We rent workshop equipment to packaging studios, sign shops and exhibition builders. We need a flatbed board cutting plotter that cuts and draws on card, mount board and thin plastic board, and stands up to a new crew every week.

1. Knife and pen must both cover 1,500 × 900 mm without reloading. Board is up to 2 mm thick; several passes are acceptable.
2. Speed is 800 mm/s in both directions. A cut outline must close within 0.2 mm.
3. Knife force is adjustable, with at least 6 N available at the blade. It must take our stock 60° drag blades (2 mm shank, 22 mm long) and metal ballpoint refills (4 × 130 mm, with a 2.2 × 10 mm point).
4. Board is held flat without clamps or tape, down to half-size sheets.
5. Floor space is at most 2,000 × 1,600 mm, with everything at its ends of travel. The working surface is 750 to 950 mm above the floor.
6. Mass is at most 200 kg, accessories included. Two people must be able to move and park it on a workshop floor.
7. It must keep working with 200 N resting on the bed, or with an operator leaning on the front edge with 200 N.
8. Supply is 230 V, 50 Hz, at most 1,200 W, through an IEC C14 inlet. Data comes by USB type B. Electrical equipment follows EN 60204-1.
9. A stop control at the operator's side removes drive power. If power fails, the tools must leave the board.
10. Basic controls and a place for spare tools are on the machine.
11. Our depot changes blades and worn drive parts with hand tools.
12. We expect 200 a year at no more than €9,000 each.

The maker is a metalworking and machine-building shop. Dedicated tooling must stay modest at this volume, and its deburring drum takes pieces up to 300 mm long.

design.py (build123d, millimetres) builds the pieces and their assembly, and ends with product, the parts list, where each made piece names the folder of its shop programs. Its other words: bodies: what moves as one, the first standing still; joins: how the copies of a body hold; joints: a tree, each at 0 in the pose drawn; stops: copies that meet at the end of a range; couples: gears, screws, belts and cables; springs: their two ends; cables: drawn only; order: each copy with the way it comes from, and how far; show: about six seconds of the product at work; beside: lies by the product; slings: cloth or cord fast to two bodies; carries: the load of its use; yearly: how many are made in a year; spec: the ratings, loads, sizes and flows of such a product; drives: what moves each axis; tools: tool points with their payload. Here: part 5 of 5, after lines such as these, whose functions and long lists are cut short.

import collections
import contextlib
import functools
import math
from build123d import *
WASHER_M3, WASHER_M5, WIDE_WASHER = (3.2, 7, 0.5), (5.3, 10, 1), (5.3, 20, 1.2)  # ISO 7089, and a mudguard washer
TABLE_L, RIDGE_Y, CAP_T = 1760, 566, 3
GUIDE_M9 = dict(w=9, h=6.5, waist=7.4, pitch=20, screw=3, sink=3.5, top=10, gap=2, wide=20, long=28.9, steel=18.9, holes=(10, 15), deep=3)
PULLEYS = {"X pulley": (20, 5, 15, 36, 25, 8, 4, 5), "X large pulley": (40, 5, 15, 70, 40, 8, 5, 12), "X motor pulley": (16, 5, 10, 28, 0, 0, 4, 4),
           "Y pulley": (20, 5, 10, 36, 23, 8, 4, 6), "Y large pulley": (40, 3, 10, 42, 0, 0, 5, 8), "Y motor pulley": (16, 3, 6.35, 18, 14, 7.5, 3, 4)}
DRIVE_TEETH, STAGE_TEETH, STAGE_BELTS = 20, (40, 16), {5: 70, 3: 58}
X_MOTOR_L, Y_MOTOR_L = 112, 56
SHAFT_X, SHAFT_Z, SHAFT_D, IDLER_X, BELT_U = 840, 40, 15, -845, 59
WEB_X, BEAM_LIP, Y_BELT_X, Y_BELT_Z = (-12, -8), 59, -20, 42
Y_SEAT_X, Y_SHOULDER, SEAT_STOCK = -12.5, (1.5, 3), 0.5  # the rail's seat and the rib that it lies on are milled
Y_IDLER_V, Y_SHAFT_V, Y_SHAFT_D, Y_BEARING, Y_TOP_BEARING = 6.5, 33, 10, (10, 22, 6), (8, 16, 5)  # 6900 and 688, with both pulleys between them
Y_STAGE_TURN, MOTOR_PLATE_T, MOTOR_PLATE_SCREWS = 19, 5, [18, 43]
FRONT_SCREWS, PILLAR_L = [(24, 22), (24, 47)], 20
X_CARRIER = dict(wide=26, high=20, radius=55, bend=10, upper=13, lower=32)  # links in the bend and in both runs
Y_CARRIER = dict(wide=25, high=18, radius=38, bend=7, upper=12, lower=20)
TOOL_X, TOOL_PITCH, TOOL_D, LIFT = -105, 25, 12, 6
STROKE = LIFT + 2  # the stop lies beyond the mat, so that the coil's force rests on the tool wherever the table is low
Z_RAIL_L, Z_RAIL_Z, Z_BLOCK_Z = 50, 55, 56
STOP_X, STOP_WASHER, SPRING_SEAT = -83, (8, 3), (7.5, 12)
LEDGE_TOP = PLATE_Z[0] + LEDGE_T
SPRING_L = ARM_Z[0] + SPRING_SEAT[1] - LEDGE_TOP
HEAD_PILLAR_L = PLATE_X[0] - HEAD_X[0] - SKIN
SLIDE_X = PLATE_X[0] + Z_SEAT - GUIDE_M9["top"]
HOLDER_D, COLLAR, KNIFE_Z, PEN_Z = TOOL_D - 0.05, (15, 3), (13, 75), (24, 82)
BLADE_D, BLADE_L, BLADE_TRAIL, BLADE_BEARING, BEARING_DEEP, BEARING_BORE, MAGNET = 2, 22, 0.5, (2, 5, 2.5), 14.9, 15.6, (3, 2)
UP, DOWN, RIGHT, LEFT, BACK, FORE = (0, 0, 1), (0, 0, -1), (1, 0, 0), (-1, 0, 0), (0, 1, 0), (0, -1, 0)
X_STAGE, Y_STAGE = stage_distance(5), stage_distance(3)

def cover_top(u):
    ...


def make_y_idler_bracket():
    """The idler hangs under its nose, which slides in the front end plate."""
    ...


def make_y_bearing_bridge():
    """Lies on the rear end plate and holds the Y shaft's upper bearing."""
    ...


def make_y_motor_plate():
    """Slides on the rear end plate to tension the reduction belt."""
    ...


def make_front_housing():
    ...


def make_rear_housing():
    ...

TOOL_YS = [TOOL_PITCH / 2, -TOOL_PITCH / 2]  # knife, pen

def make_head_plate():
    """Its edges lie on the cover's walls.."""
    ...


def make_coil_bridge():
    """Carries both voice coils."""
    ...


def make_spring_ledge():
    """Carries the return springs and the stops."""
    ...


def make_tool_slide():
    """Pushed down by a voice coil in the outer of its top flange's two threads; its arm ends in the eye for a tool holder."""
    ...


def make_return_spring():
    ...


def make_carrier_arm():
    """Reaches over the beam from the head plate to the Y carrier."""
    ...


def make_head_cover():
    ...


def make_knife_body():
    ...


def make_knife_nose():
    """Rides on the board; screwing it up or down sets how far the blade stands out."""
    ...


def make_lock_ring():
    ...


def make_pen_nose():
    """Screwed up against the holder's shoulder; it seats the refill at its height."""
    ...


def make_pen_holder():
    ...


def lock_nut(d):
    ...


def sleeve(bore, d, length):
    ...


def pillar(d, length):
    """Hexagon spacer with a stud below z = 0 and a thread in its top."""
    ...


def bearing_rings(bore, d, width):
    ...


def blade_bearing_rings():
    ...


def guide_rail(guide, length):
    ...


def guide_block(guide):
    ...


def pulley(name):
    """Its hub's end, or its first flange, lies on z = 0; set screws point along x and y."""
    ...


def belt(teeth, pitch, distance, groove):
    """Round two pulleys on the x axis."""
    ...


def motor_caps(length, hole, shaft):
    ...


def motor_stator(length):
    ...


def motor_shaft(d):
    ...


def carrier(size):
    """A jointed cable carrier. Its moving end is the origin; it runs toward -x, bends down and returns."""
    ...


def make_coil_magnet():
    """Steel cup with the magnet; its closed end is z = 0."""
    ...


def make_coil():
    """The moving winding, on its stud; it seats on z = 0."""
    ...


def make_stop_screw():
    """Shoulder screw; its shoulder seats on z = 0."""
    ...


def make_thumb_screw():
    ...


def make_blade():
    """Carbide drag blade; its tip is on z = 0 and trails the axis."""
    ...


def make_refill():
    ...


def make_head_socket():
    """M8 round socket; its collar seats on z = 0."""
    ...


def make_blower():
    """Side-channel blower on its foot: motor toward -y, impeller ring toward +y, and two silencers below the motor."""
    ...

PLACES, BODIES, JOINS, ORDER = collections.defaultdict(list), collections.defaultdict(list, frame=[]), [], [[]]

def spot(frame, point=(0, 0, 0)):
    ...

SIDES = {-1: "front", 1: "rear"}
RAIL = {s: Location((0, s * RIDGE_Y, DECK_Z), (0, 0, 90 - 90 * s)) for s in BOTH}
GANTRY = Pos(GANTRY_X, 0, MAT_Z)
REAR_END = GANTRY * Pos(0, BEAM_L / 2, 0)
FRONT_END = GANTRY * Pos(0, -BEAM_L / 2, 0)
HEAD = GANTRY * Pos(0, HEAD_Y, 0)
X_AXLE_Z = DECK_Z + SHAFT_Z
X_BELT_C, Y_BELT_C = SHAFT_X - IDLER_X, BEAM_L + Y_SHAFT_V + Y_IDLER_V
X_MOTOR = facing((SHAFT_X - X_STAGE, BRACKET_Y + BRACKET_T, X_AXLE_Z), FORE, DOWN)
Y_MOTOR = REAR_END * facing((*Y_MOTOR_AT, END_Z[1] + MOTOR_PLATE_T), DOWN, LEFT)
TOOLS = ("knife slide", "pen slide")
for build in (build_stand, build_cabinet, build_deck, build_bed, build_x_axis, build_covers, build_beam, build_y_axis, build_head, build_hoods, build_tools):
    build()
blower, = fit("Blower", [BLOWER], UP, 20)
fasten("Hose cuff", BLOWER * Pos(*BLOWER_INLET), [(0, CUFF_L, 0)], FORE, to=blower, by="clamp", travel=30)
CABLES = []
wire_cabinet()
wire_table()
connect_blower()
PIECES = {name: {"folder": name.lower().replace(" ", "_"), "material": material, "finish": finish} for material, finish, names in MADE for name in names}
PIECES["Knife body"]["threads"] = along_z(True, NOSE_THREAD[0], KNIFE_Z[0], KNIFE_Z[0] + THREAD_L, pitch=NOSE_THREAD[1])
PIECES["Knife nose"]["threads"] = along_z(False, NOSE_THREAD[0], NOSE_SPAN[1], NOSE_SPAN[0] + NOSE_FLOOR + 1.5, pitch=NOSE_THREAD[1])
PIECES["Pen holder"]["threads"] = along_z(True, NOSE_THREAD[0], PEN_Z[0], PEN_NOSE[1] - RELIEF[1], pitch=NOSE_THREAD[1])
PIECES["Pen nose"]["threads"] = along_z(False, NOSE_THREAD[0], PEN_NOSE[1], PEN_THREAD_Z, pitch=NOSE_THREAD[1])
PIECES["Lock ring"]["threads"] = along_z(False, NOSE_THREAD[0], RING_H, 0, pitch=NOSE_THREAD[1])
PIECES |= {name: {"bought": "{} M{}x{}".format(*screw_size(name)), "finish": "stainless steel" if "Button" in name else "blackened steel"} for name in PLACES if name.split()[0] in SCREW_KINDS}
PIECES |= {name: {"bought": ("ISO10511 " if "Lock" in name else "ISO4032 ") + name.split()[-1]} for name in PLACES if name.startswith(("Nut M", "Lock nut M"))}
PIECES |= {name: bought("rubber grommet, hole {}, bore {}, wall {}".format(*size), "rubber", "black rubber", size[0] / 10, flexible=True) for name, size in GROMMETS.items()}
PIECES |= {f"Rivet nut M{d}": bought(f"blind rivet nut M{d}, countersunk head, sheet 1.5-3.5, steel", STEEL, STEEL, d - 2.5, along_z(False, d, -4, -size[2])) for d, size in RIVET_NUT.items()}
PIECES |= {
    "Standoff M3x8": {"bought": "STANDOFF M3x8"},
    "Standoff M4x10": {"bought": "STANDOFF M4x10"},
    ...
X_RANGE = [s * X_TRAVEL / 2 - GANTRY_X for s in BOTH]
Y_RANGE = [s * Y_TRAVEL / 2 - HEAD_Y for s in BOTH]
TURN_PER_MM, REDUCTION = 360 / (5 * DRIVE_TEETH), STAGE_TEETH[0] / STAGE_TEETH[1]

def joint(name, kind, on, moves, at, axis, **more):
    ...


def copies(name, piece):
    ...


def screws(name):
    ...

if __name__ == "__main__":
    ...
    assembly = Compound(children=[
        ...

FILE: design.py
        *copies("Y large pulley", pulley("Y large pulley")),  # Y large pulley
        *copies("Y top bearing outer ring", bearing_rings(*Y_TOP_BEARING)[1]),  # Y top bearing outer ring
        *copies("Y top bearing inner ring", bearing_rings(*Y_TOP_BEARING)[0]),  # Y top bearing inner ring
        *copies("Y bearing bridge", make_y_bearing_bridge()),  # Y bearing bridge
        *copies("Y motor plate", make_y_motor_plate()),  # Y motor plate
        *copies("Y motor caps", motor_caps(Y_MOTOR_L, 5.1, PULLEYS["Y motor pulley"][2])),  # Y motor caps
        *copies("Y motor stator", motor_stator(Y_MOTOR_L)),  # Y motor stator
        *copies("Y motor shaft", motor_shaft(PULLEYS["Y motor pulley"][2])),  # Y motor shaft
        *copies("Y motor pulley", pulley("Y motor pulley")),  # Y motor pulley
        *copies("Y stage belt", belt(STAGE_TEETH, 3, Y_STAGE, -Y_STAGE_TURN)),  # Y stage belt
        *copies("Y idler bracket", make_y_idler_bracket()),  # Y idler bracket
        *copies("Y belt", belt((DRIVE_TEETH, DRIVE_TEETH), 5, Y_BELT_C, 90)),  # Y belt
        *copies("Head plate", make_head_plate()),  # Head plate
        *copies("Lift rail", guide_rail(GUIDE_M9, Z_RAIL_L)),  # Lift rail
        *copies("Lift block", guide_block(GUIDE_M9)),  # Lift block
        *copies("Tool slide", make_tool_slide()),  # Tool slide
        *copies("Return spring", make_return_spring()),  # Return spring
        *copies("Spring ledge", make_spring_ledge()),  # Spring ledge
        *copies("Stop washer", sleeve(4, *STOP_WASHER)),  # Stop washer
        *copies("Stop screw", make_stop_screw()),  # Stop screw
        *copies("Voice coil", make_coil()),  # Voice coil
        *copies("Voice coil magnet", make_coil_magnet()),  # Voice coil magnet
        *copies("Coil bridge", make_coil_bridge()),  # Coil bridge
        *copies("Washer M3", sleeve(*WASHER_M3)),  # Washer M3
        *copies("Head socket", make_head_socket()),  # Head socket
        *copies("Head pillar", pillar(3, HEAD_PILLAR_L)),  # Head pillar
        *copies("Carrier arm", make_carrier_arm()),  # Carrier arm
        *copies("X carrier", carrier(X_CARRIER)),  # X carrier
        *copies("Y carrier", carrier(Y_CARRIER)),  # Y carrier
        *copies("Lock nut M3", lock_nut(3)),  # Lock nut M3
        *copies("Rear housing", make_rear_housing()),  # Rear housing
        *copies("Housing pillar", pillar(4, PILLAR_L)),  # Housing pillar
        *copies("Front housing", make_front_housing()),  # Front housing
        *copies("Head cover", make_head_cover()),  # Head cover
        *copies("Knife body", make_knife_body()),  # Knife body
        *copies("Blade magnet", sleeve(0, *MAGNET)),  # Blade magnet
        *copies("Blade bearing outer ring", blade_bearing_rings()[1]),  # Blade bearing outer ring
        *copies("Blade bearing inner ring", blade_bearing_rings()[0]),  # Blade bearing inner ring
        *copies("Blade", make_blade()),  # Blade
        *copies("Lock ring", make_lock_ring()),  # Lock ring
        *copies("Knife nose", make_knife_nose()),  # Knife nose
        *copies("Pen holder", make_pen_holder()),  # Pen holder
        *copies("Pen nose", make_pen_nose()),  # Pen nose
        *copies("Refill", make_refill()),  # Refill
        *copies("Thumb screw", make_thumb_screw()),  # Thumb screw
        *copies("Blower", make_blower()),  # Blower
        *screws("Countersunk screw M3x16"),  # Countersunk screw M3x16
        *screws("Countersunk screw M4x8"),  # Countersunk screw M4x8
        *screws("Set screw M3x4"),  # Set screw M3x4
        *screws("Set screw M4x4"),  # Set screw M4x4
        *screws("Set screw M4x5"),  # Set screw M4x5
        *screws("Set screw M4x6"),  # Set screw M4x6
        *screws("Set screw M4x16"),  # Set screw M4x16
        *screws("Set screw M5x8"),  # Set screw M5x8
        *screws("Set screw M5x12"),  # Set screw M5x12
        *screws("Cap screw M3x8"),  # Cap screw M3x8
        *screws("Cap screw M3x10"),  # Cap screw M3x10
        *screws("Cap screw M4x8"),  # Cap screw M4x8
        *screws("Cap screw M4x10"),  # Cap screw M4x10
        *screws("Cap screw M4x12"),  # Cap screw M4x12
        *screws("Cap screw M4x16"),  # Cap screw M4x16
        *screws("Cap screw M4x20"),  # Cap screw M4x20
        *screws("Cap screw M5x20"),  # Cap screw M5x20
        *screws("Cap screw M5x25"),  # Cap screw M5x25
        *screws("Cap screw M5x35"),  # Cap screw M5x35
        *screws("Cap screw M5x40"),  # Cap screw M5x40
        *screws("Cap screw M6x16"),  # Cap screw M6x16
        *screws("Cap screw M8x25"),  # Cap screw M8x25
        *screws("Cap screw M8x35"),  # Cap screw M8x35
        *screws("Button screw M3x6"),  # Button screw M3x6
        *screws("Button screw M3x8"),  # Button screw M3x8
        *screws("Button screw M3x12"),  # Button screw M3x12
        *screws("Button screw M4x6"),  # Button screw M4x6
        *screws("Button screw M4x8"),  # Button screw M4x8
        *screws("Button screw M4x10"),  # Button screw M4x10
        *screws("Button screw M4x12"),  # Button screw M4x12
        *screws("Button screw M4x16"),  # Button screw M4x16
        *screws("Button screw M4x25"),  # Button screw M4x25
        *screws("Button screw M4x30"),  # Button screw M4x30
        *screws("Button screw M5x50"),  # Button screw M5x50
        *screws("Button screw M6x8"),  # Button screw M6x8
        *screws("Button screw M6x12"),  # Button screw M6x12
        *screws("Button screw M6x16"),  # Button screw M6x16
        *screws("Button screw M6x50"),  # Button screw M6x50
        *screws("Button screw M8x20"),  # Button screw M8x20
        *screws("Button screw M8x35"),  # Button screw M8x35
    ])

product = {
    "name": "Flatbed board cutting plotter",
    "yearly": 200,
    "pieces": PIECES,
    "bodies": BODIES,
    "joins": JOINS,
    "joints": [
        joint("x", "slide", "frame", "gantry", spot(GANTRY), RIGHT, range=X_RANGE),
        joint("y", "slide", "gantry", "head", spot(HEAD, (Y_SEAT_X, 0, Y_BELT_Z)), BACK, range=Y_RANGE),
        *[joint(tool.split()[0], "slide", "head", tool, spot(HEAD, (SLIDE_X, y, Z_BLOCK_Z)), DOWN, range=[0, STROKE]) for y, tool in zip(TOOL_YS, TOOLS)],
        joint("swivel", "hinge", "knife slide", "blade", spot(HEAD, (TOOL_X, TOOL_YS[0], KNIFE_Z[0])), UP, holds_by="load"),
        joint("x shaft", "hinge", "frame", "x shaft", (SHAFT_X, 0, X_AXLE_Z), BACK),
        joint("x rotor", "hinge", "frame", "x rotor", spot(X_MOTOR), BACK),
        *[joint(side + " idler", "hinge", "frame", side + " idler", (IDLER_X, s * (RIDGE_Y + BELT_U), X_AXLE_Z), BACK) for s, side in SIDES.items()],
        joint("y shaft", "hinge", "gantry", "y shaft", spot(REAR_END, (Y_BELT_X, Y_SHAFT_V, Y_BELT_Z)), UP),
        joint("y rotor", "hinge", "gantry", "y rotor", spot(Y_MOTOR), UP),
        joint("y idler", "hinge", "gantry", "y idler", spot(FRONT_END, (Y_BELT_X, -Y_IDLER_V, Y_BELT_Z)), UP),
    ],
    "stops": [
        *[{"joint": "x", "at": end, "between": ["Saddle-1", f"Buffer-{k}"]} for k, end in enumerate(X_RANGE, 1)],
        *[{"joint": "y", "at": end, "between": ["Y carriage-1", f"Buffer-{k}"]} for k, end in enumerate(Y_RANGE, 5)],
        *[{"joint": name, "at": end, "between": [f"Tool slide-{k}", other]} for k, name in enumerate(("knife", "pen"), 1) for end, other in ((0, f"Stop washer-{k}"), (STROKE, "Spring ledge-1"))],
    ],
    "couples": [
        *[{"follows": "x shaft", "drive": "x", "ratio": TURN_PER_MM, "between": [f"X pulley-{k}", f"Saddle-{k}"], "belt": f"X belt-{k}"} for k in (1, 2)],
        {"follows": "x rotor", "drive": "x shaft", "ratio": REDUCTION, "between": ["X motor pulley-1", "X large pulley-1"], "belt": "X stage belt-1"},
        *[{"follows": side + " idler", "drive": "x shaft", "ratio": 1, "between": [f"Idler-{k}", f"X pulley-{k}"], "belt": f"X belt-{k}"} for k, side in enumerate(SIDES.values(), 1)],
        {"follows": "y shaft", "drive": "y", "ratio": -TURN_PER_MM, "between": ["Y pulley-1", "Y carriage-1"], "belt": "Y belt-1"},
        {"follows": "y rotor", "drive": "y shaft", "ratio": REDUCTION, "between": ["Y motor pulley-1", "Y large pulley-1"], "belt": "Y stage belt-1"},
        {"follows": "y idler", "drive": "y shaft", "ratio": 1, "between": ["Idler-3", "Y pulley-1"], "belt": "Y belt-1"},
    ],
    # At 800 mm/s the steppers turn 1200 rpm and give a third of their holding torque, on 40 mm a turn
    "drives": [
        {"joint": "x", "by": ["X motor stator-1", "X motor shaft-1"], "rated": 150, "peak": 400, "speed": 800},
        {"joint": "y", "by": ["Y motor stator-1", "Y motor shaft-1"], "rated": 60, "peak": 160, "speed": 800},
        *[{"joint": name, "by": [f"Voice coil magnet-{k}", f"Voice coil-{k}"], "rated": 10, "peak": 30, "speed": 200} for k, name in enumerate(("knife", "pen"), 1)],
    ],
    "tools": [{"on": holder, "at": spot(HEAD, (TOOL_X, y, LIFT)), "payload_kg": 0.03} for holder, y in zip(("Knife body-1", "Pen holder-1"), TOOL_YS)],
    "springs": [{"copy": f"Return spring-{k}", "from": ["head", spot(HEAD, (STOP_X, y, LEDGE_TOP))], "to": [tool, spot(HEAD, (STOP_X, y, LEDGE_TOP + SPRING_L))]}
                for k, (y, tool) in enumerate(zip(TOOL_YS, TOOLS), 1)],
    "slings": [["X carrier-1", "frame", "gantry"], ["Y carrier-1", "gantry", "head"]],
    "cables": CABLES,
    "order": ORDER[0],
    "beside": ["Blower-1", "Hose cuff-2"],  # it stands on the floor under the table, tied to it by hose and cord only
    "carries": [{"on": ["Mat-1"], "newtons": 200}],
    "show": [
        {"move": {"x": -300, "y": -200}, "seconds": 0.7},
        {"move": {"pen": LIFT}, "seconds": 0.15},
        {"move": {"x": 100, "y": 300}, "seconds": 0.8},
        {"move": {"pen": 0}, "seconds": 0.15},
        {"move": {"x": -250, "y": 500}, "seconds": 0.6},
        {"move": {"knife": LIFT}, "seconds": 0.15},
        {"move": {"x": 800}, "seconds": 1.4},
        {"move": {"swivel": -90}, "seconds": 0.1},
        {"move": {"y": -150}, "seconds": 0.9},
        {"move": {"swivel": -180}, "seconds": 0.1},
        {"move": {"x": 0}, "seconds": 1.1},
        {"move": {"knife": 0}, "seconds": 0.15},
        {"move": {"y": 0, "swivel": 0}, "seconds": 0.3},
    ],
    # The mass is an estimate, blower included; the load is an operator who leans on the front cover
    "spec": {"grams": 175000, "volts": 230, "watts": 1200, "loads": [{"on": "Front cover-1", "newtons": 200, "way": DOWN, "at": spot(RAIL[-1], (0, 60, cover_top(60)))}]},
}
